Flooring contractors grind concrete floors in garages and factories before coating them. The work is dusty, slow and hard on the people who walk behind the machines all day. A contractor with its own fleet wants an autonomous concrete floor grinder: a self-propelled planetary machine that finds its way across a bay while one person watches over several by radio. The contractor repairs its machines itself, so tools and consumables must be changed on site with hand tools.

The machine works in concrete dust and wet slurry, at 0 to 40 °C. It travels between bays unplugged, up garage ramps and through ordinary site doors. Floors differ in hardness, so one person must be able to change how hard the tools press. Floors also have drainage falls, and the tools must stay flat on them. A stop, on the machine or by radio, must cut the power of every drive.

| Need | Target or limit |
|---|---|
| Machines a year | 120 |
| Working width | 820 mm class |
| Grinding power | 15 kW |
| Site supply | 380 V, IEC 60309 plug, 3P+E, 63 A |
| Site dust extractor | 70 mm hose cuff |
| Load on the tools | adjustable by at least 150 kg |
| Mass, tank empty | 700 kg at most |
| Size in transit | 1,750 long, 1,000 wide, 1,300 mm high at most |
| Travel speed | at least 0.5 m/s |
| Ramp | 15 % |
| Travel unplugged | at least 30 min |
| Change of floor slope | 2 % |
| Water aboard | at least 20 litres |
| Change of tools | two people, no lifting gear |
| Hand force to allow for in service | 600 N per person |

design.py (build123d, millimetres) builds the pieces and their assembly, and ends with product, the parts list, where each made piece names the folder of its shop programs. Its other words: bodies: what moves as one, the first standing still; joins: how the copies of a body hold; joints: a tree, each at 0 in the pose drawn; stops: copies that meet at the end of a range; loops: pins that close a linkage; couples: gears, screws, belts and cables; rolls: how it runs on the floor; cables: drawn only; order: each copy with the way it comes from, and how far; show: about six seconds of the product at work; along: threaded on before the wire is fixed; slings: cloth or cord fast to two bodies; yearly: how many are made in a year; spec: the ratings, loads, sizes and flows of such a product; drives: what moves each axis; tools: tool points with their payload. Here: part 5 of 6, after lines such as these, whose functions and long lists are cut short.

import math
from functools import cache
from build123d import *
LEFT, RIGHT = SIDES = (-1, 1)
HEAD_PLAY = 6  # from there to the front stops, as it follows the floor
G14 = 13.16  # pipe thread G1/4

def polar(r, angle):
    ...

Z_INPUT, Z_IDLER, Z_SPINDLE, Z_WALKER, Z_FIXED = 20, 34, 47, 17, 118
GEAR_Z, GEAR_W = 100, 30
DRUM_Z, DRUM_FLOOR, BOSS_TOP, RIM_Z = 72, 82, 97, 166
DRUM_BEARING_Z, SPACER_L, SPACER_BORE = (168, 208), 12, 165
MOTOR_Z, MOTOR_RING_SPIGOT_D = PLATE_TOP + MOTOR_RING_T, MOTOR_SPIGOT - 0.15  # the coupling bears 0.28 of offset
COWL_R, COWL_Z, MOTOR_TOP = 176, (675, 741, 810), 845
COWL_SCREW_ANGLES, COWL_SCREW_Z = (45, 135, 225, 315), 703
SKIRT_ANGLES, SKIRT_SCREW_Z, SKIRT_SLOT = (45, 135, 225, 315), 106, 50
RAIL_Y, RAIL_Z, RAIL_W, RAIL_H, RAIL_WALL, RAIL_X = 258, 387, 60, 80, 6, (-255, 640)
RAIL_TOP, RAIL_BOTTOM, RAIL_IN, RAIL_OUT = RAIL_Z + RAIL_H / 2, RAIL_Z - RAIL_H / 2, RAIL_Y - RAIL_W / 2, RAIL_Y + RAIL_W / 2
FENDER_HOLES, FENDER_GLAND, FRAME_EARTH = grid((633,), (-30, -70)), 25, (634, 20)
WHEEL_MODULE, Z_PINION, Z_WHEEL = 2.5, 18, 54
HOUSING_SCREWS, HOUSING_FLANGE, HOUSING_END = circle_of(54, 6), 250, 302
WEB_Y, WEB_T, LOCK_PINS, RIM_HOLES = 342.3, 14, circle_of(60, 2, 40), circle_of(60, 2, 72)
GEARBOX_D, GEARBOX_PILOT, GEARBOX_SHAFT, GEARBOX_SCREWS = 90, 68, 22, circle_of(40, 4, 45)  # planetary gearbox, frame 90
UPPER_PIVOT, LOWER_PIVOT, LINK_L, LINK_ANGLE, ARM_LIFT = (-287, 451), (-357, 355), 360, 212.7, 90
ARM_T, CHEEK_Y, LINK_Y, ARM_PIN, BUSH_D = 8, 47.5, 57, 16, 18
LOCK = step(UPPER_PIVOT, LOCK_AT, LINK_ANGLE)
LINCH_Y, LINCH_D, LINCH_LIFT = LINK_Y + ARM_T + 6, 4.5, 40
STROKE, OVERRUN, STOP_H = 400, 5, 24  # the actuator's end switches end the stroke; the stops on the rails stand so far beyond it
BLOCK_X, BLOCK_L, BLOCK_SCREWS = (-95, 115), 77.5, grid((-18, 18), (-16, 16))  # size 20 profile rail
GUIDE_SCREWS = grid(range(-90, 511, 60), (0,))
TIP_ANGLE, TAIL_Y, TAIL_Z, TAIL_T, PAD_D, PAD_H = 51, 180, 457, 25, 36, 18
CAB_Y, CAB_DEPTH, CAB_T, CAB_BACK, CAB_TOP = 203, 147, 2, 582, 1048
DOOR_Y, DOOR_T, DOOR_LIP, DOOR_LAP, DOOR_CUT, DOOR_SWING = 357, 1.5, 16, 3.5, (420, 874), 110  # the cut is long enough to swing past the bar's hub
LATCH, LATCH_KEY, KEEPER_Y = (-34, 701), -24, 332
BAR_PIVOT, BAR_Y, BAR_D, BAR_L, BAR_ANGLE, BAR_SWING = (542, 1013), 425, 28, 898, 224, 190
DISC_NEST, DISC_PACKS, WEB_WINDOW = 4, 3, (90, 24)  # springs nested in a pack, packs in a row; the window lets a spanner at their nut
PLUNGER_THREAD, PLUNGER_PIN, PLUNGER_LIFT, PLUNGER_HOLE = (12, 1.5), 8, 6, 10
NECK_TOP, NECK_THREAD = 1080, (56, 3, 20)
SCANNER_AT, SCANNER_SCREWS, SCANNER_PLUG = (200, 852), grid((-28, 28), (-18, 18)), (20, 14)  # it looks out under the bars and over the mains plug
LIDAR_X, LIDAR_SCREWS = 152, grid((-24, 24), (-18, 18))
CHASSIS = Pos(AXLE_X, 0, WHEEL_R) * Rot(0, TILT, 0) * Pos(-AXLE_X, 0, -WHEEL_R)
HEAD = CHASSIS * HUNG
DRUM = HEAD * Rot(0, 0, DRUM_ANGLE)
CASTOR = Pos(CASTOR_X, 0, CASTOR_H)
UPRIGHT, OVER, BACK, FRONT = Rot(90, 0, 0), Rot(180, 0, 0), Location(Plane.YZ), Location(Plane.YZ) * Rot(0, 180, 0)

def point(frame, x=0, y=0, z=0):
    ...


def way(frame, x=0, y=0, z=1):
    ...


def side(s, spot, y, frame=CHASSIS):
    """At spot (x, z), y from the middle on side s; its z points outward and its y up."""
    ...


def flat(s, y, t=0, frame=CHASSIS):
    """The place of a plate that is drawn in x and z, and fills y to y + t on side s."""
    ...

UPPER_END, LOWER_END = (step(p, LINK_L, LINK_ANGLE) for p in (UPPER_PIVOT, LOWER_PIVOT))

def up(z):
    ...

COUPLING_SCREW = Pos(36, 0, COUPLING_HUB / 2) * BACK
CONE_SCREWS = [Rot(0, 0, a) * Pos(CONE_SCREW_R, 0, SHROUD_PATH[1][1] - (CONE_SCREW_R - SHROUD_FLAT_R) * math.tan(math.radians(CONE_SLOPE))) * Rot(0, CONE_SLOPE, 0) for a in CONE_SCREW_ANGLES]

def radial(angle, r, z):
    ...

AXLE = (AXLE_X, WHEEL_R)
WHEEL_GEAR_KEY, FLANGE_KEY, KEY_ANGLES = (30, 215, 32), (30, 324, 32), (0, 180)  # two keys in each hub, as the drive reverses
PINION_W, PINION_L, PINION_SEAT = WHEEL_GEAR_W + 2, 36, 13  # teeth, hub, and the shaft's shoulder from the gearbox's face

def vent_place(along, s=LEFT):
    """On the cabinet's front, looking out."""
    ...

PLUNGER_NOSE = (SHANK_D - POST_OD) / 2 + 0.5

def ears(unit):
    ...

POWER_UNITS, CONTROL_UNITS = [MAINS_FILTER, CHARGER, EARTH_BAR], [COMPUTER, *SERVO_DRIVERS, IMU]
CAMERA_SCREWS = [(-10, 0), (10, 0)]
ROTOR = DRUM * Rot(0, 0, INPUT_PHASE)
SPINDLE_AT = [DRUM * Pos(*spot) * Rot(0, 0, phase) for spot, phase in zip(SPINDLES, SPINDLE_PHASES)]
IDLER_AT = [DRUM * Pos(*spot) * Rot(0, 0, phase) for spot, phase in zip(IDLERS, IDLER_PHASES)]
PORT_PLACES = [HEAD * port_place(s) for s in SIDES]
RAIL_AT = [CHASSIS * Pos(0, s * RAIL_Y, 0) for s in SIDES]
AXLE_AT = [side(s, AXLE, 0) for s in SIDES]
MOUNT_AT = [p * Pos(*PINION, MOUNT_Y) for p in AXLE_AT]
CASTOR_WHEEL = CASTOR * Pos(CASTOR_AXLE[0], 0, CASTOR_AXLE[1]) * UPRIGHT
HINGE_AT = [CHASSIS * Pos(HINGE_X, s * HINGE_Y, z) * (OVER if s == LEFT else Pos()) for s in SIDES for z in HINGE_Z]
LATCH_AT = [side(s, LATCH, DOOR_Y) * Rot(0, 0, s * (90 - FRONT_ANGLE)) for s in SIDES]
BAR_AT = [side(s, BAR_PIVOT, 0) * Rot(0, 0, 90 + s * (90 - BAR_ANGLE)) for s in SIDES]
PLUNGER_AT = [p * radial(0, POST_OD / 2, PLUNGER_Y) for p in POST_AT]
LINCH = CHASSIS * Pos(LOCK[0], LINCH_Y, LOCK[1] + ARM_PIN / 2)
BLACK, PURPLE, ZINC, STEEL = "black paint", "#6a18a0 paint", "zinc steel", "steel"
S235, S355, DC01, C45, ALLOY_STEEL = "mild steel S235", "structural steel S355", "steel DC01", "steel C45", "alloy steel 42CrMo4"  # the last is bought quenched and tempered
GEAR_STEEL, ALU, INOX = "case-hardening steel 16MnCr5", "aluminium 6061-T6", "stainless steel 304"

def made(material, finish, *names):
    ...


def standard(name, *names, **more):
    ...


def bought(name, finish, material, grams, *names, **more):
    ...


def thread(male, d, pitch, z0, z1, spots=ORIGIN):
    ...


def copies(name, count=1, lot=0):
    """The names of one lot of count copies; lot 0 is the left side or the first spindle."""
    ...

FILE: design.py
def kit(lot, *items):
    """One lot of each item: a name, or (name, copies in a lot)."""
    return [c for item in items for c in (copies(item, 1, lot) if isinstance(item, str) else copies(*item, lot))]


def joined(how, first, *others):
    return [[first, other, how] for other in others]


def hinge(name, parent, place, moves=None, **more):
    return {"name": name, "type": "hinge", "on": parent, "moves": moves or name, "at": point(place), "axis": way(place), **more}


def put(names, toward=None, travel=0):
    return {"put": [names] if isinstance(names, str) else names, **({"from": toward, "travel": travel} if toward else {})}


def aside(name, steps, toward, travel):
    return [{"group": name, "steps": steps}, put("@" + name, toward, travel)]


HAND = ("left", "right")
LOTS = list(enumerate(SIDES))
UP, DOWN, AFT, FORE = way(CHASSIS), way(CHASSIS, z=-1), way(CHASSIS, 1, 0, 0), way(CHASSIS, -1, 0, 0)
ABOVE, BELOW = way(HEAD), way(HEAD, z=-1)
OUT, IN = [[0, s, 0] for s in SIDES], [[0, -s, 0] for s in SIDES]
UNIT_SCREWS = [sum(len(ears(u)) for u in units) for units in (POWER_UNITS, CONTROL_UNITS)]
SWITCHGEAR = [["Breaker-1", "Charger breaker-1", *copies("Mains contactor", 2)], ["Battery fuse-1", "Drive contactor-1", "Converter-1", "Safety relay-1", "Radio receiver-1"]]
UNITS = [["Mains filter-1", "Charger-1", "Earth bar-1"], ["Computer-1", *copies("Servo driver", 2), "Inertial sensor-1"]]
RAILS, CABINETS, DOORS = ([f"{hand.title()} {name}-1" for hand in HAND] for name in ("rail", "cabinet", "door"))
EARTHED = [CABINETS[0], "Rear panel-1", "Console-1", DOORS[0]]
BACKPLATES = ["Power plate-1", "Control plate-1"]
DISCS = DISC_NEST * DISC_PACKS
WALK = Z_INPUT / Z_SPINDLE * Z_WALKER / Z_FIXED  # turns of the drum for one of the input pinion within it

pieces = {
    **made("aluminium A356", "aluminium", "Drum", "Drum lid"),
    **made(GEAR_STEEL, STEEL, "Input pinion", "Idler", "Spindle gear", "Drum pinion", "Wheel gear", "Wheel pinion"),
    **made(ALLOY_STEEL, STEEL, "Spindle", "Idler pin", "Axle", "Fixed gear"),
    **made(ALLOY_STEEL, ZINC, "Bar hub", "Stop cam"), **made(ALLOY_STEEL, BLACK, "Bar"),
    **made(C45, STEEL, "Inner spacer", "Outer spacer", "Bearing retainer", "Axle spacer"),
    **made(C45, ZINC, "Drum post", "Tool hub", "Spindle washer", "Pivot pin", "Drive flange", "Arm pin", "Link tie", "Cheek tie", "Actuator spacer", "Slide stop", "Pinion washer"),
    "Bar washer": made(C45, ZINC, "Pinion washer")["Pinion washer"],
    **made(C45, "blackened steel", "Axle housing", "Axle washer"),
    **made(ALU, "aluminium", "Seal cap", "Centre cap", "Motor mount", "Tank post", "Console spacer"),
    **made(ALU, "#8d8a96 paint", "Rim"),
    **made(ALU, "black anodised aluminium", "Saddle"),
    **made("rubber NR", "black rubber", "Tyre"),
    **made(S235, ZINC, "Tool plate", "Battery strap", "Power plate", "Control plate"),
    **made(S235, BLACK, "Top plate", "Lug foot", "Pivot lug", "Shroud wall", "Skirt", "Skirt nut", "Dust port", "Left rail", "Right rail", "Guide seat", "Front end plate", "Rear end plate", "Gusset", "Cross cap",
           "Side plate", "Belly", "Fender", "Dust duct", "Dust outlet", "Sole plate", "Chain lug", "Tail foot", "Battery stop", "Wing", "Console lug", "Hood back", "Lamp arm"),
    **made(S355, BLACK, "Cross member", "Root plate", "Upper link", "Lower link", "Cheek", "Deck", "Deck beam", "Actuator bracket"),
    **made(S355, PURPLE, "Actuator lug", "Wing rest", "Corner gusset"), **made(S355, ZINC, "Corner plate", "Bar post"),
    **made(DC01, BLACK, "Shroud cone", "Drive cover", "Console", "Sensor hood"),
    **made(S235, PURPLE, "Keeper", "Corner web"),
    **made(DC01, PURPLE, "Left cabinet", "Right cabinet", "Cooling pocket", "Left door", "Right door", "Bridge", "Battery hatch", "Rear panel", "Bay corner"),
    **made(INOX, "stainless steel", "Tank back", "Tank front", "Filler neck", "Drain boss"),
    **made("FR4", "green", "IO board"),
    **made(C45, STEEL, "Axle sleeve"), **made(ALU, "black anodised aluminium", "Motor ring"), **made(S235, BLACK, "Line guard"),
    **standard("ISO4762 M3x8", "Board screw", "Lidar screw", "Camera screw"),
    **standard("ISO4762 M5x12", "Inlet screw", "Scanner screw"), **standard("ISO4762 M5x20", "Guide screw", "Block screw"),
    **standard("ISO4762 M6x10", "Frame earth screw"), **standard("ISO4762 M6x12", "Pivot screw"), **standard("ISO4762 M6x16", "Rest screw"), **standard("ISO4762 M6x45", "Clamp screw"), **standard("ISO4762 M6x80", "Console screw"),
    **standard("ISO4762 M8x12", "Tank screw"), **standard("ISO4762 M8x16", "Post foot screw"),
    **standard("ISO4762 M8x20", "Housing screw", "Saddle screw"), **standard("ISO4762 M8x25", "Fixed gear screw", "Mount screw"), **standard("ISO4762 M8x30", "Lid screw"),
    **standard("ISO4762 M10x16", "Cross screw", finish="blackened steel"), **standard("ISO4762 M10x25", "Foot screw", finish=ZINC), **standard("ISO4762 M10x45", "Actuator screw", finish=ZINC),
    **standard("ISO7380 M4x6", "Cone screw", "Saddle side screw", finish=ZINC), **standard("ISO7380 M4x8", "Bellows screw", finish=ZINC), **standard("ISO7380 M4x10", "Cover screw"),
    **standard("ISO7380 M5x6", "DIN screw"), **standard("ISO7380 M5x8", "Hinge screw", "Unit screw", "Inverter screw", "Hatch screw"), **standard("ISO7380 M5x8", "Rail screw", finish=ZINC), **standard("ISO7380 M5x10", "Chain screw"),
    **standard("ISO7380 M6x8", "Deck screw", "Floor screw"), **standard("ISO7380 M6x10", "Bridge screw", "Hood screw", finish=ZINC), **standard("ISO7380 M6x12", "Skirt screw", finish=ZINC),
    **standard("ISO7380 M8x10", "Shroud screw", finish=ZINC), **standard("ISO7380 M8x12", "Cowl screw", finish=ZINC),
    **standard("ISO7380 M10x16", "Pin screw", finish=ZINC), **standard("ISO7380 M10x20", "Link screw", "Cheek screw", finish=ZINC),
    **standard("ISO10642 M5x12", "Magnet screw"), **standard("ISO10642 M6x16", "Pinion screw", finish=ZINC), **standard("ISO10642 M6x20", "Retainer screw", "Gearbox screw"), **standard("ISO10642 M6x25", "Cap screw"),
    **standard("ISO10642 M6x25", "Bar screw", finish=ZINC), **standard("ISO10642 M6x30", "Slide stop screw"),
    **standard("ISO10642 M8x20", "Axle screw", finish="blackened steel"), **standard("ISO10642 M10x30", "Post screw"), **standard("ISO10642 M10x35", "Idler screw"), **standard("ISO10642 M12x30", "Spindle screw"),
    **standard("ISO4017 M6x12", "Console bolt"), **standard("ISO4017 M8x16", "Lamp bolt"), **standard("ISO4017 M8x20", "Corner screw"), **standard("ISO4017 M8x25", "Castor bolt"), **standard("ISO4017 M10x25", "Hub bolt", "Plate bolt"),
    **standard("ISO4017 M12x80", "Axle bolt"), **standard("ISO10511 M12", "Axle nut", "Anchor nut"), **standard("ISO10511 M20x1.5", "Bar nut"), **standard("ISO4017 M12x55", "Stop screw", finish="blackened steel"), **standard("ISO4017 M16x50", "Motor bolt", finish="blackened steel"),
    **standard("ISO4026 M8x12", "Coupling screw"), **standard("ISO2338 6x20", "Mount dowel"), **standard("ISO2338 8x24", "Lid dowel"),
    **standard("ISO4032 M6", "Stud nut", "Earth nut"), **standard("ISO10511 M8", "Castor nut"), **standard("ISO4032 M12", "Stop nut", finish="blackened steel"),
    **standard("CLINCH M5", "Hinge nut", "Inlet nut", "Hatch nut", "Pocket nut"), **standard("CLINCH M6", "Panel nut", "Cabinet nut", "Console nut", "Bridge nut"),
    **standard("STUD M6x20", "Stud", "Earth stud"), **standard("STANDOFF M3x12", "Board standoff"),
    **{name: {"bought": f"ORING {size}", "material": "rubber NBR"} for name, size in (("Lid ring", "766x3"), ("Cap ring", "74x2"), ("Hub ring", "40x1.5"), ("Idler pin ring", "26x2"))},
    **bought("ball bearing 6205, 25 x 52 x 15", STEEL, "bearing steel", 64, "Top bearing inner", "Top bearing outer"),
    **bought("ball bearing 6205 C3, 25 x 52 x 15", STEEL, "bearing steel", 64, "Input bearing inner", "Input bearing outer"),
    **bought("ball bearing 6024-2RS C3, 120 x 180 x 28, sealed and greased for life", STEEL, "bearing steel", 1050, "Drum bearing inner", "Drum bearing outer"),
    **bought("ball bearing 6207, 35 x 72 x 17", STEEL, "bearing steel", 145, "Floor bearing inner", "Floor bearing outer"),
    **bought("double-row ball bearing 4206 C3, 30 x 62 x 20", STEEL, "bearing steel", 125, "Idler bearing inner", "Idler bearing outer"),
    **bought("ball bearing 6206-2RS, 30 x 62 x 16", STEEL, "bearing steel", 100, "Axle bearing inner", "Axle bearing outer"),
    **bought("circlip DIN 471 30 x 1.5", "blackened steel", "spring steel", 3, "Idler pin clip", "Pinion clip", flexible=True),
    **bought("circlip DIN 471 40 x 1.75", "blackened steel", "spring steel", 6, "Gear clip", flexible=True),
    **bought("circlip DIN 472 62 x 2", "blackened steel", "spring steel", 11, "Idler bore clip", "Housing clip", flexible=True),
    **bought("parallel key DIN 6885 A 12 x 8 x 40", STEEL, "steel", 28, "Input key"),
    **bought("parallel key DIN 6885 A 12 x 8 x 25", STEEL, "steel", 17, "Gear key"),
    **bought("parallel key DIN 6885 A 8 x 7 x 18", STEEL, "steel", 7, "Pinion key"),
    **bought("parallel key DIN 6885 A 8 x 7 x 22", STEEL, "steel", 9, "Hub key"),
    **bought("parallel key DIN 6885 A 8 x 7 x 32", STEEL, "steel", 13, "Axle key"),
    **bought("shaft seal DIN 3760 AS 130 x 160 x 12", "black rubber", "rubber NBR", 110, "Post seal"),
    **bought("shaft seal DIN 3760 AS 50 x 65 x 8", "black rubber", "rubber NBR", 14, "Spindle seal"),
    **bought("V-ring seal for a shaft of 50", "black rubber", "rubber NBR", 4, "V-ring"),
    **bought("gearbox breather M16 x 1.5 with dust filter and splash cap", "nickel", "brass", 60, "Breather", threads=thread(True, 16, 1.5, 0, -12)),
    **bought("steel hub of a jaw coupling size 38, 80 outside, bore 42 H7 (48 at most) with keyway", "blackened steel", "steel", 1380, "Coupling",
             threads=[{"male": False, "d": 8, "pitch": 1.25, "from": point(COUPLING_SCREW, z=3.5), "to": point(COUPLING_SCREW, z=-11.5)}]),
    **bought("spider of a jaw coupling size 38, oil-proof, 98 Shore A, 325 N m", "red plastic", "TPU", 55, "Coupling spider"),
    **bought("screw plug DIN 908 M16 x 1.5 with sealing ring", ZINC, "steel", 24, "Oil plug", threads=thread(True, 16, 1.5, 0, -12)),
    **bought("flexible coupling disc 150 x 15, fabric and rubber with six steel sleeves", "black rubber", "steel", 420, "Flexible disc"),
    **bought("neodymium disc magnet 32 x 5, countersunk", "nickel", "steel", 28, "Magnet"),
    **bought("diamond grinding shoe, trapezoid, three pins, two round segments, 30 grit", BLACK, "steel", 310, "Diamond shoe"),
    **bought("wrapped bronze bush 25 x 28 x 20", "bronze", "phosphor bronze", 22, "Pivot bush"),
    **bought("wrapped bronze bush 30 x 34 x 40", "bronze", "phosphor bronze", 70, "Wheel bush"),
    **bought("wrapped bronze bush 32 x 36 x 20", "bronze", "phosphor bronze", 37, "Bar bush"),
    **bought("bronze friction washer CuSn8 32 x 45.5 x 2", "bronze", "phosphor bronze", 14, "Friction washer"),
    **bought("disc spring DIN 2093 A 40, 40 x 20.4 x 2.25, 3.15 high when free", "blackened steel", "spring steel", 16, "Disc spring"),
    **bought("flanged bronze bush 16 x 18 x 8", "bronze", "phosphor bronze", 5, "Link bush"),
    **bought("washer 6.6 x 28 x 2", ZINC, "steel", 9, "Skirt washer"),
    **bought("washer 10.5 x 32 x 2.5", ZINC, "steel", 14, "Pin washer"),
    **bought("water nozzle G1/4 with push-in elbow", "nickel", "brass", 30, "Water nozzle", threads=thread(True, G14, 1.337, 0, -10)),
    **bought("induction motor IEC 160L B5, 4 poles, 380 V 15 kW, aluminium frame", "#1b1b20 paint", "aluminium", 88000, "Motor stator",
             threads=[{"male": False, "d": 8, "pitch": 1.25, "from": [*polar(COWL_R - 0.5, a), COWL_SCREW_Z], "to": [*polar(COWL_R - 16, a), COWL_SCREW_Z]} for a in COWL_SCREW_ANGLES]),
    **bought("induction motor IEC 160L B5, 4 poles, 380 V 15 kW, aluminium frame", STEEL, "steel", 27000, "Motor shaft"),
    **bought("rubber dust strip 28 x 3", "black rubber", "rubber NR", 270, "Dust strip"),
    **bought("felt strip 12 x 3, self-adhesive", "grey felt", "felt", 30, "Felt strip"),
    **bought("P-clip 8, rubber lined", ZINC, "rubber EPDM", 8, "Water clip"),
    **bought("wire-wound polyurethane dust hose 50, with cuffs", "#c9bfbd plastic", "TPU", 110, "Dust hose", flexible=True),
    **bought("worm-drive hose clip 50 to 70", "stainless steel", "stainless steel", 25, "Hose clip"),
    **bought("rubber plug 55", "black rubber", "rubber EPDM", 30, "Outlet plug"),
    **bought("split cable gland M25 x 1.5 for two leads with plugs", "black plastic", "PA6", 20, "Fender gland", threads=thread(True, FENDER_GLAND, 1.5, 0, -8)),
    **bought("cable gland M12 x 1.5 for 3 to 6.5", "light grey plastic", "PA6", 4, "Floor gland", threads=thread(True, 12, 1.5, 0, -8)),
    **bought("cable clamp 15, DIN 3015 light", "black plastic", "PP", 30, "Cable clamp"),
    **bought("split cable entry 80 x 30 with seven grips, IP65", "black rubber", "rubber EPDM", 25, "Deck entry"),
    **bought("drag chain 75 x 20 inside, radius 112, 13 links, with end brackets", "black plastic", "PA6", 610, "Drag chain"),
    **bought("eye bolt DIN 580 M12", ZINC, "steel", 180, "Cable anchor", threads=thread(True, 12, 1.75, 0, -20.5)),
    **bought("rubber grommet 32 x 5", "black rubber", "rubber EPDM", 4, "Hood grommet"),
    **bought("rubber grommet 60 x 2, bore 55", "black rubber", "rubber EPDM", 6, "Filler grommet"),
    **bought("toothed lock washer DIN 6798 A 6.4", ZINC, "spring steel", 0.4, "Earth washer", "Frame earth washer"),
    **bought("membrane cable entry 76, IP65", "black rubber", "rubber EPDM", 14, "Cabinet grommet", "Panel grommet"),
    **bought("membrane cable entry 40, IP65", "black rubber", "rubber EPDM", 5, "Mains grommet"),
    **bought("index plunger M16 x 1.5 with rest position, pin 10", "#56535c plastic", "steel", 70, "Wheel lock", threads=thread(True, 16, 1.5, 0, 1 - WEB_T)),
    **bought("sprung index plunger M12 x 1.5 with rest position, hardened pin 8", ZINC, "steel", 14, "Bar lock", threads=thread(True, *PLUNGER_THREAD, 0, PLUNGER_NOSE)),
    **bought("sprung index plunger M12 x 1.5 with rest position, hardened pin 8", ZINC, "steel", 30, "Bar lock pin"),
    **bought("servo gearmotor 48 V 750 W, 3000 rpm, encoder, spring brake, planetary gearbox 20:1, frame 90, 3.2 kN radial", BLACK, "steel", 6800, "Gearmotor", threads=thread(False, 6, 1, 0, -14, GEARBOX_SCREWS)),
    **bought("servo gearmotor 48 V 750 W, 3000 rpm, encoder, spring brake, planetary gearbox 20:1, frame 90, 3.2 kN radial", STEEL, "steel", 280, "Gearmotor shaft", threads=thread(False, 6, 1, PINION_SEAT + PINION_L - 0.5, PINION_SEAT + PINION_L - 17)),
    **bought("clevis pin 16 x 142 with pull ring", ZINC, "steel", 260, "Ring pin"),
    **bought("linch pin DIN 11023 4.5", ZINC, "steel", 12, "Linch pin"),
    **{name: bought("swivel castor 150 x 46, plate 135 x 110, 400 kg", finish, material, grams, name)[name] for name, finish, material, grams in (
        ("Castor plate", PURPLE, "steel", 900), ("Castor fork", PURPLE, "steel", 950), ("Castor axle", ZINC, "steel", 80), ("Castor hub", "aluminium", "aluminium", 600), ("Castor tyre", "black rubber", "rubber", 450))},
    **bought("linear guide, profile rail size 20, 697 long, two blocks", STEEL, "steel", 1540, "Guide rail"),
    **bought("linear guide, profile rail size 20, 697 long, two blocks", STEEL, "steel", 300, "Guide block", threads=thread(False, 5, 0.8, 30, 22, BLOCK_SCREWS)),
    **bought("pleated guide bellows 58 x 55, coated fabric, 60 to 520 long", "black fabric", "fabric", 30, "Front bellows", "Rear bellows"),
    **bought("linear actuator 24 V, 3000 N, stroke 400, self-locking, end switches, potentiometer", "aluminium", "aluminium", 2300, "Actuator"),
    **bought("linear actuator 24 V, 3000 N, stroke 400, self-locking, end switches, potentiometer", "chrome", "steel", 700, "Actuator rod"),
    **bought("filter fan 24 V 12 W, 25 m3/h, cut-out 92", "#e4e2ea plastic", "ABS", 260, "Filter fan"),
    **bought("exhaust filter, cut-out 92", "#e4e2ea plastic", "ABS", 90, "Exhaust filter"),
    **bought("EPDM foam tape 10 x 8, self-adhesive", "black foam", "foam", 30, "Door seal", "Bay seal"),
    **bought("EPDM foam strip 30 x 20, self-adhesive", "black foam", "foam", 20, "Hatch pad"),
    **bought("cabinet hinge 110 degrees", ZINC, "steel", 55, "Hinge fixed leaf"), **bought("cabinet hinge 110 degrees", ZINC, "steel", 25, "Hinge door leaf"),
    **bought("flush cabinet latch 108 x 32 with key and clamp", "chrome", "zinc", 150, "Latch"), **bought("flush cabinet latch 108 x 32 with key and clamp", "chrome", "zinc", 55, "Latch tongue"),
    **bought("rubber buffer 36 x 18, M8", "#77737f rubber", "rubber NR", 35, "Wing pad", "Tail pad", threads=thread(True, 8, 1.25, 0, -12)),
    **bought("frequency inverter 380 V 15 kW, loss 400 W, flange-mounted, heat sink outside with two IP55 fans", "dark grey plastic", "ABS V0", 5200, "Inverter"),
    **bought("frequency inverter 380 V 15 kW, loss 400 W, flange-mounted, heat sink outside with two IP55 fans", "black plastic", "PBT-GF30 V0", 70, "Inverter fan"),
    **bought("EMC filter 3 x 380 V 42 A", "aluminium", "aluminium", 1400, "Mains filter"),
    **bought("battery charger 380 V in, 54 V 10 A", "aluminium", "aluminium", 1500, "Charger"),
    **bought("fanless navigation computer 24 V 30 W", "black anodised aluminium", "aluminium", 1400, "Computer"),
    **bought("servo driver 48 V 20 A, 50 A peak, brake output, CAN", "#27508c paint", "aluminium", 600, "Servo driver"),
    **bought("inertial sensor, CAN", "#c0281e paint", "aluminium", 50, "Inertial sensor"),
    **bought("DIN rail EN 60715 35 x 7.5, 240 long", ZINC, "steel", 80, "DIN rail"),
    **bought("circuit breaker 4 poles 40 A with 30 mA leakage trip, DIN clip", "light grey plastic", "PA6 V0", 480, "Breaker"),
    **bought("circuit breaker 2 poles 400 V 6 A, DIN clip", "light grey plastic", "PA6 V0", 220, "Charger breaker"),
    **bought("protective earth terminal bar, 5 ways to 16 mm2", "brass", "brass", 230, "Earth bar"),
    **bought("contactor 3 poles 40 A, coil 24 V, DIN clip", "light grey plastic", "PA6 V0", 850, "Mains contactor"),
    **bought("fuse holder with fuses of 63 A, 15 A and 10 A, DIN clip", "light grey plastic", "PA6 V0", 110, "Battery fuse"),
    **bought("DC contactor 48 V 100 A, coil 24 V, DIN clip", "dark grey plastic", "PA6 V0", 420, "Drive contactor"),
    **bought("DC converter 48 V to 24 V 240 W, DIN clip", "aluminium", "aluminium", 700, "Converter"),
    **bought("two-channel safety relay 24 V, three safety contacts of 6 A, DIN clip", "yellow plastic", "PA6 V0", 200, "Safety relay"),
    **bought("radio remote receiver 24 V with CAN and stop contacts, DIN clip", "dark grey plastic", "PA6 V0", 150, "Radio receiver"),
    **bought("LiFePO4 battery 48 V 30 Ah, IP65, with protection board, thermistor and keyed plug", "#23344d plastic", "ABS V0", 14000, "Battery"),
    **bought("vented tank cap M56 x 3", "white plastic", "PP", 35, "Filler cap", threads=thread(False, *NECK_THREAD[:2], 0, -NECK_THREAD[2])),
    **bought("direct-acting solenoid water valve 24 V 5 W, G1/4", "brass", "brass", 180, "Water valve", threads=thread(True, G14, 1.337, 0, -10)),
    **bought("mains inlet IEC 60309, 3P+E, 380 V 63 A, IP67, closed back", "red plastic", "PA6 V0", 620, "Mains inlet"),
    **bought("main switch 3 poles 380 V 63 A, lockable, IP65, closed back", "yellow plastic", "PA6 V0", 380, "Main switch"),
    **bought("safety laser scanner 80 x 80 x 95, 24 V, two safe outputs, IP65", "yellow plastic", "aluminium", 800, "Safety scanner", threads=thread(False, 5, 0.8, 0, 11, SCANNER_SCREWS)),
    **bought("stub antenna M12", "black plastic", "ABS", 40, "Antenna", threads=thread(True, 12, 1, 0, -12)),
    **bought("ring nut M12 x 1", "nickel", "brass", 4, "Antenna nut", "Plug nut", threads=thread(False, 12, 1, 0, 4)),
    **bought("emergency stop button 22, two break contacts", "red plastic", "PA6 V0", 70, "Stop button", threads=thread(True, 22, 1.5, 0, -16)),
    **bought("key switch 22", "black plastic", "PA6 V0", 70, "Key switch", threads=thread(True, 22, 1.5, 0, -16)),
    **bought("ring nut M22 x 1.5", "black plastic", "PA6", 3, "Switch nut", threads=thread(False, 22, 1.5, 0, 6)),
    **bought("touch display 7 inch, 24 V 7 W, with panel clips", "dark grey plastic", "ABS V0", 600, "Display"),
    **bought("LED work lamp 24 V 18 W", BLACK, "aluminium", 330, "Lamp"), **bought("LED work lamp 24 V 18 W", "#dcdce6 plastic", "PC", 30, "Lamp lens"),
    **bought("360 degree lidar 65 x 65 x 60, 24 V 7 W", "aluminium", "aluminium", 235, "Lidar", threads=thread(False, 3, 0.5, 0, 7, LIDAR_SCREWS)),
    **bought("360 degree lidar 65 x 65 x 60, 24 V 7 W", "#17171f plastic", "PC", 30, "Lidar dome"),
    **bought("board camera in case, USB", "black anodised aluminium", "aluminium", 60, "Camera", threads=thread(False, 3, 0.5, 0, 7, CAMERA_SCREWS)),
    **bought("M12 panel socket with angled plug", "nickel", "brass", 45, "Service plug", threads=thread(True, 12, 1, 0, -16)),
}

bodies = {
    "chassis": [],
    "head": kit(0, "Drum post", ("Drum bearing inner", 2), ("Inner spacer", 2), "Fixed gear", ("Fixed gear screw", 8), "Top plate", ("Post screw", 8), ("Lug foot", 2), ("Pivot lug", 2), ("Pivot bush", 2), ("Foot screw", 4),
                ("Stop screw", 4), ("Stop nut", 4), "Water nozzle", "Motor ring", "Motor stator", ("Motor bolt", 4), ("Cowl screw", 4), "Shroud cone", "Shroud wall", ("Dust port", 2), ("Shroud screw", 12), "Skirt", "Dust strip",
                ("Skirt washer", 4), ("Skirt screw", 4), ("Skirt nut", 4), "Felt strip", ("Cone screw", len(CONE_SCREWS)), ("Water clip", 2), ("Dust hose", 2), ("Hose clip", 2)),
    "motor": [*kit(0, "Motor shaft", "Input pinion", "Input key", "Input bearing inner", ("Coupling", 2), "Coupling spider", ("Coupling screw", 2)), "Floor bearing inner-5"],
    "drum": kit(0, "Drum", "Drum lid", "Lid ring", ("Lid dowel", 2), ("Lid screw", 12), ("Oil plug", 3), "Breather", "Input bearing outer", ("Drum bearing outer", 2), "Outer spacer", "Bearing retainer", ("Retainer screw", 6), "Post seal", ("Idler pin", 4), ("Idler pin ring", 4), ("Cap ring", 5),
                ("Idler bearing inner", 4), ("Idler pin clip", 4), ("Idler screw", 4), ("Floor bearing outer", 5), ("Top bearing outer", 4), ("Seal cap", 4), ("Spindle seal", 4), "Centre cap", ("Cap screw", 20)),
    **{f"idler {k + 1}": kit(k, "Idler", "Idler bearing outer", "Idler bore clip") for k in range(4)},
    **{f"spindle {k + 1}": kit(k, "Spindle", "Floor bearing inner", "Top bearing inner", "Spindle gear", "Gear key", "Gear clip", "Tool hub", "Hub ring", "V-ring", "Hub key", "Spindle washer", "Spindle screw", "Flexible disc", ("Hub bolt", 3),
                               ("Plate bolt", 3), "Tool plate", ("Magnet", 3), ("Magnet screw", 3), ("Diamond shoe", 3), *(() if k else ("Drum pinion", "Pinion key", "Pinion clip"))) for k in range(4)},
    **{f"{HAND[k]} wheel": kit(k, "Axle", ("Axle bearing inner", 2), "Axle sleeve", ("Axle key", 4), "Wheel gear", ("Axle washer", 2), ("Axle screw", 2), "Drive flange", "Rim", "Wheel bush", "Tyre", ("Wheel lock", 2)) for k, _ in LOTS},
    **{f"{HAND[k]} pinion": kit(k, "Gearmotor shaft", "Wheel pinion", "Pinion washer", "Pinion screw") for k, _ in LOTS},
    "upper links": kit(0, ("Upper link", 2), ("Link bush", 4), "Link tie", ("Link screw", 2)),
    "lower links": copies("Lower link", 2) + kit(1, ("Link bush", 4), "Link tie", ("Link screw", 2)),
    "castor bracket": kit(0, ("Cheek", 2), "Sole plate", "Cheek tie", ("Cheek screw", 2), "Castor plate", ("Castor bolt", 4), ("Castor nut", 4)) + kit(1, ("Arm pin", 2), ("Pin washer", 4), ("Pin screw", 4)),
    "castor swivel": kit(0, "Castor fork", "Castor axle", "Axle bolt", "Axle nut"),
    "castor wheel": ["Castor hub-1", "Castor tyre-1"],
    "ring pin": ["Ring pin-1"],
    "linch pin": ["Linch pin-1"],
    "body": [*CABINETS, *BACKPLATES, *sum(UNITS + SWITCHGEAR, []), "Actuator spacer-2", "Actuator screw-2", "Chain lug-2", *copies("Chain screw", 2, 1), *kit(
        0, ("Guide block", 4), ("Saddle", 2), ("Block screw", 16), ("Saddle side screw", 4), ("Front bellows", 2), ("Rear bellows", 2), "Deck", ("Deck beam", 2), ("Tail foot", 2), ("Tail pad", 2), "Cable anchor", "Anchor nut", "Deck entry", "Line guard",
        "Actuator lug", "Actuator", ("Saddle screw", 8), ("Rest screw", 4), ("Floor screw", 10), ("Wing rest", 2), ("Filter fan", 2), ("Exhaust filter", 2), ("Cabinet grommet", 4), ("Keeper", 2),
        ("Corner web", 2), ("Corner gusset", 2), ("Corner plate", 2), ("Corner screw", 6), ("Hinge fixed leaf", 4), ("Hinge screw", 8), ("Hinge nut", 8), ("Bar post", 2), ("Bar lock", 2), ("Bar bush", 4), ("Stud", 8), ("Stud nut", 16), ("Earth stud", 3), ("Earth washer", 3), ("Earth nut", 3),
        "Floor gland", "Hood grommet", "Mains grommet", "Cooling pocket", ("Pocket nut", 4), "Inverter", ("Inverter fan", 2), ("Inverter screw", 4), "Filler grommet", ("Bay seal", 2), ("Bay corner", 2), "Hatch pad", "Main switch",
        ("Unit screw", sum(UNIT_SCREWS)), ("DIN rail", 2), ("DIN screw", 4), "IO board", ("Board standoff", 8), ("Board screw", 8), "Battery", ("Battery stop", 2), "Battery strap", ("Deck screw", 6), ("Tank post", 4), ("Post foot screw", 4), ("Tank screw", 4),
        "Tank back", "Tank front", "Filler neck", "Filler cap", "Drain boss", "Water valve", "Bridge", "Battery hatch", ("Hatch screw", 4), ("Hatch nut", 4), "Rear panel", ("Bridge screw", 3), ("Panel nut", 3), "Panel grommet", "Mains inlet", ("Inlet screw", 8), ("Inlet nut", 8), "Antenna",
        "Antenna nut", "Console", ("Console spacer", 2), ("Console screw", 2), ("Cabinet nut", 2), ("Console lug", 2), ("Console bolt", 4), ("Console nut", 4), "Stop button", "Key switch", ("Switch nut", 2), "Display", "Safety scanner", ("Scanner screw", 4), "Sensor hood",
        "Hood back", "Lamp arm", ("Hood screw", 4), ("Bridge nut", 4), "Lamp", "Lamp lens", "Lamp bolt", "Lidar", "Lidar dome", ("Lidar screw", 4), "Camera", ("Camera screw", 2), "Service plug", "Plug nut")],
    **{f"{HAND[k]} bar": kit(k, "Bar hub", ("Friction washer", 2), "Stop cam", ("Disc spring", DISCS), "Bar nut", "Bar washer", "Bar screw", "Bar", "Wing", "Wing pad") for k, _ in LOTS},
    **{f"{HAND[k]} bar lock": kit(k, "Bar lock pin") for k, _ in LOTS},
    **{f"{HAND[k]} door": [DOORS[k], *kit(k, "Door seal", ("Hinge door leaf", 2), "Latch"), *([] if k else kit(3, "Earth stud", "Earth washer", "Earth nut"))] for k, _ in LOTS},
    **{f"{HAND[k]} latch": kit(k, "Latch tongue") for k, _ in LOTS},
}

# Welds are MAG fillets, TIG on the stainless tank. Each bar is preheated for its wing and tempered afterwards; the hubs are not welded.
# Each latch is drawn up to its door by its own clamp from behind, which is left out
joins = [
    *joined("press", "Drum-1", *copies("Lid dowel", 2)), *joined("press", "Drum lid-1", "Post seal-1", *copies("Drum bearing outer", 2)), *joined("press", "Input pinion-1", "Floor bearing inner-5", "Input bearing inner-1"),
    *joined("press", "Motor shaft-1", "Coupling-2"),
    *joined("weld", "Shroud cone-1", "Shroud wall-1", *copies("Dust port", 2)), *joined("weld", "Shroud wall-1", *copies("Skirt nut", 4)), *joined("glue", "Shroud wall-1", "Felt strip-1"), *joined("glue", "Skirt-1", "Dust strip-1"),
    *joined("weld", "Fender-1", *RAILS, *copies("Side plate", 2), "Belly-1", "Chain lug-1"), *joined("weld", RAILS[0], "Actuator bracket-1"), *joined("press", "Dust outlet-2", "Outlet plug-1"),
    *joined("weld", "Cross member-1", *copies("Cross cap", 2), *copies("Root plate", 2)), *joined("weld", "Sole plate-1", *copies("Cheek", 2)), *joined("weld", "Deck-1", "Actuator lug-1", "Chain lug-2", "Line guard-1", *kit(0, ("Deck beam", 2), ("Tail foot", 2), ("Battery stop", 2))),
    *joined("glue", "Castor tyre-1", "Castor hub-1"), *joined("glue", "Lamp-1", "Lamp lens-1"),
    *joined("weld", "Tank back-1", "Tank front-1", "Drain boss-1", "Filler neck-1"), *joined("weld", "Hood back-1", "Sensor hood-1", "Lamp arm-1"),
    *joined("press", "Rear panel-1", *copies("Panel nut", 3)), *joined("weld", "Rear panel-1", *copies("Bay corner", 2)), *joined("snap", "Rear panel-1", "Panel grommet-1"), *joined("press", "Bridge-1", *copies("Bridge nut", 4), *copies("Hatch nut", 4)),
    *joined("snap", "Bridge-1", "Hood grommet-1", "Filler grommet-1"), *joined("glue", "Bridge-1", *copies("Bay seal", 2)), *joined("glue", "Battery hatch-1", "Hatch pad-1"), *joined("snap", "Deck-1", "Deck entry-1"),
    *[[sheet, stud_copy, "press"] for sheet, stud_copy in zip(EARTHED, copies("Earth stud", 4))],
    *joined("weld", CABINETS[0], "Cooling pocket-1"), *joined("press", "Cooling pocket-1", *copies("Pocket nut", 4)), *joined("snap", CABINETS[0], "Mains grommet-1"),
    *joined("press", "Console-1", *copies("Console nut", 4), *copies("Inlet nut", 8)), *joined("snap", "Console-1", "Display-1"), *joined("press", "Control plate-1", *copies("Board standoff", 8)),
    *[j for k in range(4) for j in (
        *joined("press", f"Spindle-{k + 1}", *kit(k, "Floor bearing inner", "Top bearing inner")), *joined("press", *kit(k, "Idler", "Idler bearing outer")),
        *joined("press", *kit(k, "Seal cap", "Spindle seal")), *joined("press", *kit(k, "Tool hub", "V-ring")), *([magnet_copy, shoe, "magnet"] for magnet_copy, shoe in zip(copies("Magnet", 3, k), copies("Diamond shoe", 3, k))))],
    *[j for k, _ in LOTS for j in (
        *joined("weld", *kit(k, "Lug foot", "Pivot lug")), *joined("press", *kit(k, "Pivot lug", "Pivot bush")), *joined("clamp", *kit(k, "Dust hose", "Hose clip")), *joined("press", *kit(k, "Dust hose", "Dust port")), *joined("snap", *kit(k, "Side plate", "Dust hose")),
        *joined("weld", RAILS[k], *kit(k, "Front end plate", "Rear end plate", "Guide seat")), *joined("weld", *kit(k, "Front end plate", "Gusset")), *joined("weld", *kit(k, "Side plate", "Dust outlet"), "Belly-1", "Dust duct-1"),
        *joined("press", *kit(k, "Axle", ("Axle bearing inner", 2))), *joined("press", *kit(k, "Motor mount", ("Mount dowel", 2))), *joined("press", *kit(k, "Rim", "Wheel bush")), *joined("overmould", *kit(k, "Tyre", "Rim")),
        *joined("press", f"Upper link-{k + 1}", f"Link bush-{k + 1}", f"Link bush-{k + 3}"), *joined("press", f"Lower link-{k + 1}", f"Link bush-{k + 5}", f"Link bush-{k + 7}"),
        *joined("glue", *kit(k, "Saddle", "Front bellows", "Rear bellows")), *joined("glue", *kit(k, "Front end plate", "Front bellows")), *joined("glue", *kit(k, "Rear end plate", "Rear bellows")),
        *joined("weld", CABINETS[k], *kit(k, "Keeper", "Corner web", "Corner gusset", "Console lug")), *joined("weld", *kit(k, "Corner web", "Corner gusset")), *joined("press", CABINETS[k], *kit(k, ("Stud", 4), ("Hinge nut", 4), "Cabinet nut")),
        *joined("snap", CABINETS[k], *kit(k, "Filter fan", "Exhaust filter", ("Cabinet grommet", 2))), *joined("snap", f"DIN rail-{k + 1}", *SWITCHGEAR[k]),
        *joined("weld", DOORS[k], *copies("Hinge door leaf", 2, k)), *joined("glue", DOORS[k], f"Door seal-{k + 1}"), *joined("clamp", DOORS[k], f"Latch-{k + 1}"),
        *joined("weld", *kit(k, "Corner plate", "Bar post")), *joined("press", *kit(k, "Bar post", ("Bar bush", 2))), *joined("weld", *kit(k, "Bar", "Wing")))],
]

joints = [
    hinge("head pitch", "chassis", side(RIGHT, (0, RAIL_Z), 0), "head", range=[0, HEAD_PLAY]),
    hinge("motor", "head", ROTOR * up(MOTOR_Z)),
    hinge("drum", "head", DRUM * up(DRUM_BEARING_Z[1])),
    *[hinge(f"idler {k + 1}", "drum", p * up(GEAR_Z + GEAR_W / 2)) for k, p in enumerate(IDLER_AT)],
    *[hinge(f"spindle {k + 1}", "drum", p * up(BOSS_TOP)) for k, p in enumerate(SPINDLE_AT)],
    *[hinge(f"{HAND[k]} wheel", "chassis", side(RIGHT, AXLE, s * HOUSING_FLANGE)) for k, s in LOTS],
    *[hinge(f"{HAND[k]} pinion", "chassis", MOUNT_AT[k] * (OVER if s == LEFT else Pos())) for k, s in LOTS],
    {"name": "slide", "type": "slide", "on": "chassis", "moves": "body", "at": point(RAIL_AT[0], BLOCK_X[0], 0, RAIL_TOP + 10), "axis": AFT, "range": [0, STROKE]},
    {"name": "linch pin", "type": "slide", "on": "chassis", "moves": "linch pin", "at": point(LINCH), "axis": UP, "range": [0, LINCH_LIFT], "comes_out": True},
    {"name": "ring pin", "type": "slide", "on": "chassis", "moves": "ring pin", "at": point(side(LEFT, LOCK, CHEEK_Y)), "axis": OUT[0], "range": [0, 150], "comes_out": True, "after": {"linch pin": LINCH_LIFT}},
    hinge("arm", "chassis", side(RIGHT, LOWER_PIVOT, 0), "lower links", range=[0, ARM_LIFT], after={"linch pin": LINCH_LIFT, "ring pin": 150}, holds_by=["Ring pin-1", "Upper link-1"]),
    hinge("upper links", "chassis", side(RIGHT, UPPER_PIVOT, 0)),
    hinge("castor bracket", "lower links", side(RIGHT, LOWER_END, 0)),
    hinge("castor swivel", "castor bracket", CASTOR * up(-20), holds_by="load"),
    hinge("castor wheel", "castor swivel", CASTOR_WHEEL * OVER),
    *[{"name": f"{HAND[k]} bar lock", "type": "slide", "on": "body", "moves": f"{HAND[k]} bar lock", "at": point(p), "axis": way(p), "range": [0, PLUNGER_LIFT], "holds_by": kit(k, "Bar lock", "Bar lock pin")} for k, p in enumerate(PLUNGER_AT)],
    *[hinge(f"{HAND[k]} bar", "body", side(RIGHT, BAR_PIVOT, s * BAR_Y), range=[0, BAR_SWING], after={f"{HAND[k]} bar lock": PLUNGER_LIFT}, holds_by=[f"Friction washer-{2 * k + 2}", f"Bar post-{k + 1}"]) for k, s in LOTS],
    *[hinge(f"{HAND[k]} door", "body", HINGE_AT[2 * k] * OVER, range=[0, DOOR_SWING], after={f"{HAND[k]} bar lock": PLUNGER_LIFT, f"{HAND[k]} bar": BAR_SWING, f"{HAND[k]} latch": 90}, holds_by="hand") for k, _ in LOTS],
    *[hinge(f"{HAND[k]} latch", f"{HAND[k]} door", LATCH_AT[k] * Pos(0, LATCH_KEY, -10), holds_by=kit(k, "Latch", "Latch tongue")) for k, _ in LOTS],
]

couples = [
    *[{"follows": f"idler {k + 1}", "drive": "motor", "ratio": -Z_INPUT / Z_IDLER / (1 + WALK), "between": [f"Idler-{k + 1}", "Input pinion-1"]} for k in (0, 2)],
    *[{"follows": f"idler {k + 1}", "drive": f"idler {k}", "ratio": -1, "between": [f"Idler-{k + 1}", f"Idler-{k}"]} for k in (1, 3)],
    *[{"follows": f"spindle {k + 1}", "drive": f"idler {k + 1}", "ratio": -Z_IDLER / Z_SPINDLE, "between": kit(k, "Spindle gear", "Idler")} for k in range(4)],
    {"follows": "drum", "drive": "spindle 1", "ratio": Z_WALKER / Z_FIXED, "between": ["Fixed gear-1", "Drum pinion-1"]},
    *[{"follows": f"{HAND[k]} pinion", "drive": f"{HAND[k]} wheel", "ratio": -Z_WHEEL / Z_PINION, "between": kit(k, "Wheel pinion", "Wheel gear")} for k, _ in LOTS],
]


def beside_shaft(place):
    return way(place, 1, 0, 0)

def head_steps():
    steps = [put("Drum-1"), put(copies("Lid dowel", 2), ABOVE, 30), put(copies("Oil plug", 3), BELOW, 30), *[put(kit(k, "Floor bearing inner", "Floor bearing outer"), BELOW, 30) for k in range(5)]]
    steps += aside("input", [put("Input pinion-1"), put("Input key-1", beside_shaft(ROTOR), 40)], ABOVE, 130)
    for k, place in enumerate(SPINDLE_AT):
        steps += aside(f"idler {k + 1}", [put(kit(k, "Idler")), put(kit(k, "Idler bearing inner", "Idler bearing outer"), BELOW, 35), put(kit(k, "Idler bore clip"), BELOW, 15),
                                          put(kit(k, "Idler pin"), BELOW, 45), put(kit(k, "Idler pin clip"), ABOVE, 15), put(kit(k, "Idler pin ring"), BELOW, 15)], ABOVE, 170)
        walker = [] if k else [put("Pinion key-1", beside_shaft(place), 30), put("Drum pinion-1", ABOVE, 60), put("Pinion clip-1", ABOVE, 35)]
        steps += aside(f"spindle {k + 1}", [put(kit(k, "Spindle")), put(kit(k, "Gear key"), beside_shaft(place), 30), put(kit(k, "Spindle gear"), ABOVE, 95), put(kit(k, "Gear clip"), ABOVE, 65), *walker,
                                            put(kit(k, "Top bearing inner", "Top bearing outer"), ABOVE, 25)], ABOVE, 210)
    steps += [put(copies("Idler screw", 4), BELOW, 45), put("Coupling-1", ABOVE, 80), put("Coupling screw-1", beside_shaft(ROTOR), 30), put("Coupling spider-1", ABOVE, 35), put("Lid ring-1", ABOVE, 20)]
    steps += aside("lid", [put("Drum lid-1"), put("Post seal-1", ABOVE, 20), put(kit(1, "Drum bearing inner", "Drum bearing outer"), BELOW, 80), put(["Inner spacer-2", "Outer spacer-1"], BELOW, 60),
                           put(kit(0, "Drum bearing inner", "Drum bearing outer"), BELOW, 40), put("Bearing retainer-1", BELOW, 20), put(copies("Retainer screw", 6), BELOW, 30), put("Drum post-1", ABOVE, 110),
                           put("Inner spacer-1", BELOW, 30), put("Fixed gear-1", BELOW, 20), put(copies("Fixed gear screw", 8), BELOW, 35)], ABOVE, 120)
    steps += [put([*copies("Lid screw", 12), "Breather-1"], ABOVE, 40), put(kit(0, "Input bearing inner", "Input bearing outer"), BELOW, 25), *aside("centre cap", [put("Centre cap-1"), put("Cap ring-5", ABOVE, 10)], BELOW, 45)]
    for k in range(4):
        steps += aside(f"seal {k + 1}", [put(kit(k, "Seal cap")), put(kit(k, "Spindle seal"), ABOVE, 20), put(kit(k, "Cap ring"), ABOVE, 10)], BELOW, 40)
    steps.append(put(copies("Cap screw", 20), BELOW, 35))
    for k, place in enumerate(SPINDLE_AT):
        steps += [{"put": kit(k, "Hub key"), "path": [[5 * v for v in beside_shaft(place)], [40 * v for v in BELOW]]}, *aside(f"hub {k + 1}", [put(kit(k, "Tool hub")), put(kit(k, "V-ring"), ABOVE, 30), put(kit(k, "Hub ring"), ABOVE, 10)], BELOW, 40),
                  put(kit(k, "Spindle washer"), BELOW, 15), put(kit(k, "Spindle screw"), BELOW, 40)]
        steps += aside(f"tool {k + 1}", [put(kit(k, "Tool plate")), put(copies("Magnet", 3, k), BELOW, 15), put(copies("Magnet screw", 3, k), BELOW, 20), put(kit(k, "Flexible disc"), ABOVE, 20), put(copies("Plate bolt", 3, k), ABOVE, 35)], BELOW, 30)
    steps += [put(copies("Hub bolt", 12), BELOW, 45), put(copies("Diamond shoe", 12), BELOW, 15), put("Top plate-1", ABOVE, 20), put(copies("Post screw", 8), ABOVE, 45)]
    nuts = [put(kit(k, "Skirt nut"), way(HEAD * radial(a, 0, 0)), 15) for k, a in enumerate(SKIRT_ANGLES)]
    screws = [put(kit(k, "Cone screw"), way(HEAD * place), 15) for k, place in enumerate(CONE_SCREWS)]
    steps += aside("shroud", [put("Shroud cone-1"), put("Shroud wall-1", BELOW, 20), *nuts, *[put(f"Dust port-{k + 1}", way(PORT_PLACES[k], 1, 0, 0), 270) for k, _ in LOTS], *screws, put("Felt strip-1", BELOW, 20)], ABOVE, 230)
    steps += [put(copies("Water clip", 2), ABOVE, 20), put(copies("Shroud screw", 12), ABOVE, 20), *aside("skirt", [put("Skirt-1"), put("Dust strip-1", BELOW, 40)], BELOW, 190)]
    for k, a in enumerate(SKIRT_ANGLES):
        steps += [put(kit(k, name), way(HEAD * radial(a, 0, 0)), 20) for name in ("Skirt washer", "Skirt screw")]
    for k, _ in LOTS:
        steps += aside(f"{HAND[k]} lug", [put(kit(k, "Lug foot")), put(kit(k, "Pivot lug"), ABOVE, 20), put(kit(k, "Pivot bush"), OUT[k], 35)], ABOVE, 20)
    return steps + [put(copies("Foot screw", 4), ABOVE, 35), put(copies("Stop nut", 4), ABOVE, 20), put(copies("Stop screw", 4), ABOVE, 60), put(["Water nozzle-1", "Motor ring-1"], ABOVE, 20)]


def key_steps(k):
    """The inner keys of an axle end just inside its housing."""
    steps = []
    for n, angle in enumerate(KEY_ANGLES):
        (inner, outer), toward = copies("Axle key", 2, 2 * k + n), beside_shaft(AXLE_AT[k] * Rot(0, 0, angle))
        steps += [{"put": [inner], "path": [[6 * v for v in toward], [40 * v for v in IN[k]]]}, put(outer, toward, 70)]
    return steps


def frame_steps():
    steps = [put("Fender-1"), put("Dust duct-1", DOWN, 20), put("Belly-1", DOWN, 300)]
    for k, _ in LOTS:
        steps += [put(kit(k, "Side plate"), DOWN, 300), put(kit(k, "Dust outlet"), OUT[k], 110), put(RAILS[k], UP, 20), put(kit(k, "Guide seat"), UP, 20), put(kit(k, "Front end plate"), FORE, 20), put(kit(k, "Gusset"), FORE, 20),
                  put(kit(k, "Rear end plate"), UP, 90), put(copies("Rail screw", 3, k), OUT[k], 60)]
    steps += [put("Actuator bracket-1", OUT[0], 60), put(["Chain lug-1", *copies("Fender gland", 2)], UP, 20), put("Frame earth washer-1", UP, 10), put("Frame earth screw-1", UP, 20), put("Outlet plug-1", OUT[1], 20),
              put(copies("Cable clamp", 3), IN[0], 20), put(copies("Clamp screw", 3), IN[0], 60)]
    for k, _ in LOTS:
        steps += aside(f"{HAND[k]} axle", [put(kit(k, "Axle housing")), put(kit(2 * k, "Axle bearing inner", "Axle bearing outer"), OUT[k], 75), put(kit(k, "Axle spacer", "Axle sleeve"), OUT[k], 60),
                                           put(kit(2 * k + 1, "Axle bearing inner", "Axle bearing outer"), OUT[k], 30), put(kit(k, "Housing clip"), OUT[k], 15), put(kit(k, "Axle"), OUT[k], 115),
                                           *key_steps(k)], OUT[k], 200)
        steps += [put(copies("Housing screw", 6, k), OUT[k], 160), {"put": kit(k, "Wheel gear"), "path": [[45 * v for v in IN[k]], [200 * v for v in AFT]]}]
        steps += [{"put": kit(2 * k, name), "path": [[35 * v for v in IN[k]], [160 * v for v in AFT]]} for name in ("Axle washer", "Axle screw")]
    for k, _ in LOTS:
        steps += [{"group": f"{HAND[k]} drive", "steps": [put(kit(k, "Gearmotor", "Gearmotor shaft")), put(kit(k, "Motor mount"), OUT[k], 50), put(copies("Gearbox screw", 4, k), OUT[k], 65), put(kit(k, "Wheel pinion"), OUT[k], 45),
                                                         put(kit(k, "Pinion washer"), OUT[k], 20), put(kit(k, "Pinion screw"), OUT[k], 30), put(copies("Mount dowel", 2, k), OUT[k], 25)]},
                  {"put": [f"@{HAND[k]} drive"], "path": [[48 * v for v in IN[k]], [230 * v for v in AFT]]}, put(copies("Mount screw", 4, k), OUT[k], 180), put(kit(k, "Drive flange"), OUT[k], 90)]
        steps += aside(f"{HAND[k]} wheel", [put(kit(k, "Rim")), {"put": kit(k, "Tyre"), "in_place": "poured"}, put(kit(k, "Wheel bush"), IN[k], 95)], OUT[k], 110)
        steps += [put(kit(2 * k + 1, "Axle washer"), OUT[k], 20), put(kit(2 * k + 1, "Axle screw"), OUT[k], 30), put(copies("Wheel lock", 2, k), OUT[k], 70)]
    return steps + [put("Drive cover-1", AFT, 30), put(copies("Cover screw", 6), AFT, 30)]


def link_steps():
    steps = [put("Cross member-1"), put(copies("Root plate", 2), FORE, 60), *[put(kit(k, "Cross cap"), OUT[k], 20) for k, _ in LOTS], put(copies("Arm pin", 2), OUT[0], 300)]
    for n, name in enumerate(("Upper link", "Lower link")):
        steps += aside(f"left {name.lower()}", [put(f"{name}-1"), put([f"Link bush-{4 * n + 1}", f"Link bush-{4 * n + 3}"], IN[0], 20), put(kit(n, "Link tie"), IN[0], 20), put(kit(2 * n, "Link screw"), OUT[0], 30)], OUT[0], 380)
    steps += aside("castor", [put("Sole plate-1"), put(copies("Cheek", 2), [0, 0, 1], 20), put(kit(0, "Castor plate", "Castor fork", "Castor axle", "Castor hub", "Castor tyre"), [0, 0, -1], 20),
                              put("Axle bolt-1", OUT[0], 90), put("Axle nut-1", OUT[1], 25), put(copies("Castor bolt", 4), [0, 0, 1], 220), put(copies("Castor nut", 4), [0, 0, -1], 20), put("Cheek tie-1", [-1, 0, 0], 120), *[put(kit(k, "Cheek screw"), OUT[k], 30) for k, _ in LOTS],
                              put(copies("Arm pin", 2, 1), OUT[0], 140)], OUT[1], 150)
    for n, name in enumerate(("Upper link", "Lower link")):
        steps += aside(f"right {name.lower()}", [put(f"{name}-2"), put([f"Link bush-{4 * n + 2}", f"Link bush-{4 * n + 4}"], IN[1], 20)], OUT[1], 260)
    for k, _ in LOTS:
        steps += [put([f"{name}-{2 * n + k + 1}" for n in range(4)], OUT[k], 260) for name in ("Pin washer", "Pin screw")]
    return steps + [put(["Link screw-2", "Link screw-4"], OUT[1], 260), put("Ring pin-1", OUT[0], 400), put("Linch pin-1", UP, 120)]


def guide_steps(k):
    """The blocks are slid back for the screws that they cover."""
    screws = copies("Guide screw", len(GUIDE_SCREWS), k)
    covered = [name for name, (x, _) in zip(screws, GUIDE_SCREWS) if any(abs(x - at) < BLOCK_L / 2 + 5 for at in BLOCK_X)]
    return [put(kit(k, "Guide rail", ("Guide block", 2)), UP, 70), put([name for name in screws if name not in covered], UP, 70),
            {**put(covered, UP, 70), "aside": {name: [100 * v for v in AFT] for name in copies("Guide block", 2, k)}}]


def earth_steps(number, outward):
    inward = [-v for v in outward]
    return [put(f"Earth stud-{number}", outward, 30), put(f"Earth washer-{number}", inward, 160), put(f"Earth nut-{number}", inward, 160)]


def cabinet_steps(k, s):
    ahead = way(flat(s, CAB_Y) * vent_place(0, s))
    mains = [put("Cooling pocket-1", OUT[k], 160), put(copies("Pocket nut", 4), IN[k], 80), *earth_steps(1, IN[k])] if s == LEFT else []
    grommets = [put(copies("Cabinet grommet", 2, k), IN[k], 15)] + [put("Mains grommet-1", AFT, 15)] * (s == LEFT)
    steps = aside(f"{HAND[k]} cabinet", [put(CABINETS[k]), put(copies("Stud", 4, k), IN[k], 30), *mains, {"put": kit(k, ("Hinge nut", 4), "Cabinet nut"), "path": [[15 * v for v in FORE], [90 * v for v in OUT[k]]]},
                                         put(kit(k, "Corner web"), OUT[k], 160), put(kit(k, "Keeper", "Corner gusset"), OUT[k], 40), put(kit(k, "Console lug"), AFT, 20), *grommets, put(copies("Stud nut", 4, 2 * k), OUT[k], 160)], OUT[k], 200)
    steps += [{"put": kit(k, ("Saddle screw", 4), ("Rest screw", 2), ("Floor screw", 5)), "path": [[35 * v for v in UP], [160 * v for v in OUT[k]]]}, put(kit(k, "Filter fan", "Exhaust filter"), ahead, 60)]
    board = [put(copies("Board standoff", 8), IN[k], 20), put("IO board-1", OUT[k], 20), put(copies("Board screw", 8), OUT[k], 20)] if s == RIGHT else []
    steps += aside(f"{HAND[k]} panel", [put(BACKPLATES[k]), *board, put(UNITS[k] + kit(k, "DIN rail"), OUT[k], 20), put(copies("Unit screw", sum(UNIT_SCREWS))[k * UNIT_SCREWS[0]:][:UNIT_SCREWS[k]] + copies("DIN screw", 2, k), OUT[k], 150),
                                        put(SWITCHGEAR[k], OUT[k], 20)], OUT[k], 160)
    inverter_steps = [put(kit(0, "Inverter", ("Inverter fan", 2)), OUT[k], 160), put(copies("Inverter screw", 4), OUT[k], 100)] if s == LEFT else []
    return steps + [put(copies("Stud nut", 4, 2 * k + 1), OUT[k], 160), *inverter_steps]


def bay_steps():
    steps = [put("Battery strap-1", UP, 190), put(["Deck screw-5", "Deck screw-6"], UP, 220)]
    steps += aside("tank", [put("Tank back-1"), put("Drain boss-1", DOWN, 20), put("Tank front-1", FORE, 260), put("Filler neck-1", UP, 20), put("Water valve-1", DOWN, 20)], UP, 100)
    steps += [put(copies("Tank screw", 4), UP, 320)]
    steps += aside("rear panel", [put("Rear panel-1"), put(copies("Panel nut", 3), DOWN, 15), *[put(kit(k, "Bay corner"), OUT[k], 20) for k, _ in LOTS], *earth_steps(2, AFT), put("Panel grommet-1", AFT, 15)], AFT, 130)
    steps += [{"put": copies("Deck screw", 2, 1), "path": [[20 * v for v in UP], [45 * v for v in FORE], [560 * v for v in UP]]}]
    sensors = [put("Hood back-1"), put(["Sensor hood-1", "Lamp arm-1"], FORE, 20), put(["Lidar-1", "Lidar dome-1"], UP, 20), {"put": copies("Lidar screw", 4), "from": DOWN, "travel": 140}, put("Camera-1", DOWN, 60),
               put(copies("Camera screw", 2), OUT[1], 30), put("Service plug-1", OUT[0], 30), put("Plug nut-1", IN[0], 20), put(["Lamp-1", "Lamp lens-1"], FORE, 80), put("Lamp bolt-1", OUT[0], 110)]
    steps += aside("bridge", [put("Bridge-1"), put(copies("Bridge nut", 4) + copies("Hatch nut", 4), AFT, 20), put(["Filler grommet-1", "Antenna-1"], UP, 20), put("Antenna nut-1", DOWN, 20), *aside("sensors", sensors, FORE, 40), put(copies("Hood screw", 4), FORE, 190), put("Hood grommet-1", AFT, 15)], UP, 600)
    steps += [put(copies("Deck screw", 2), UP, 25), put(copies("Bridge screw", 3), UP, 20), put("Filler cap-1", UP, 40), *[put(kit(k, "Bay seal"), OUT[k], 20) for k, _ in LOTS]]
    return steps + [put("Battery-1", FORE, 240), *aside("hatch", [put("Battery hatch-1"), put("Hatch pad-1", AFT, 20)], FORE, 50), put(copies("Hatch screw", 4), FORE, 30)]


def deck_steps():
    steps = [put("Deck-1"), put(["Actuator lug-1", "Chain lug-2", "Line guard-1", *copies("Deck beam", 2), *copies("Tail foot", 2)], DOWN, 20), put(copies("Battery stop", 2), UP, 20)]
    steps += [put(copies("Tail pad", 2), way(CHASSIS * Rot(0, 180 - TIP_ANGLE, 0)), 25), put("Deck entry-1", UP, 15), put("Cable anchor-1", DOWN, 30), put("Anchor nut-1", UP, 30)]
    return steps + [put(copies("Tank post", 4), UP, 20), put(copies("Post foot screw", 4), DOWN, 25), put(copies("Wing rest", 2), DOWN, 20), *bay_steps()]


def console_steps():
    steps = [put("Console-1"), *[put(copies("Console nut", 2, k), IN[k], 15) for k, _ in LOTS], put(copies("Inlet nut", 8), FORE, 70), *earth_steps(3, AFT)]
    return steps + [put(["Stop button-1", "Key switch-1", "Display-1", "Mains inlet-1", "Main switch-1"], AFT, 60), put(copies("Switch nut", 2), FORE, 70), put(copies("Inlet screw", 8), AFT, 110),
                    put("Safety scanner-1", AFT, 60), put(copies("Scanner screw", 4), FORE, 70)]


def side_steps(k):
    """The bar's friction is set on the bench, and it goes on with its corner plate."""
    lever = [put(kit(k, "Bar")), put(kit(k, "Wing"), way(BAR_AT[k], 0, -SIDES[k], 0), 20), put(kit(k, "Wing pad"), DOWN, 20), put(kit(k, "Bar hub"), way(BAR_AT[k], -1, 0, 0), 55),
             put(kit(k, "Bar washer"), OUT[k], 15), put(kit(k, "Bar screw"), OUT[k], 35), put(kit(2 * k + 1, "Friction washer"), IN[k], 130)]
    post = [put(kit(k, "Corner plate")), put(kit(k, "Bar post"), OUT[k], 20), put(kit(2 * k, "Bar bush"), IN[k], 30), put(kit(2 * k + 1, "Bar bush"), OUT[k], 30), *aside(f"{HAND[k]} bar", lever, OUT[k], 135),
            put(kit(2 * k, "Friction washer"), IN[k], 75), *[put(name, IN[k], 75) for name in kit(k, "Stop cam", ("Disc spring", DISCS), "Bar nut")]]
    steps = aside(f"{HAND[k]} post", post, OUT[k], 90) + [put(copies("Corner screw", 3, k), OUT[k], 110), put(kit(k, "Bar lock", "Bar lock pin"), way(PLUNGER_AT[k]), 25)]
    leaf = [put(DOORS[k]), *[put(kit(2 * k + n, "Hinge fixed leaf", "Hinge door leaf"), AFT, 30) for n in range(2)], *([] if k else earth_steps(4, OUT[k])), put(kit(k, "Door seal"), IN[k], 25)]
    steps += [{"group": f"{HAND[k]} door", "steps": leaf}, {"put": [f"@{HAND[k]} door"], "path": [[35 * v for v in OUT[k]], [900 * v for v in FORE]]}]
    unlocked = {"at": point(LATCH_AT[k], 0, LATCH_KEY), "axis": [0, 1, 0], "angle": 90}
    return steps + [put(copies("Hinge screw", 4, k), AFT, 90), {**put(kit(k, "Latch tongue"), OUT[k], 45), "turn": unlocked}, put(kit(k, "Latch"), OUT[k], 40)]
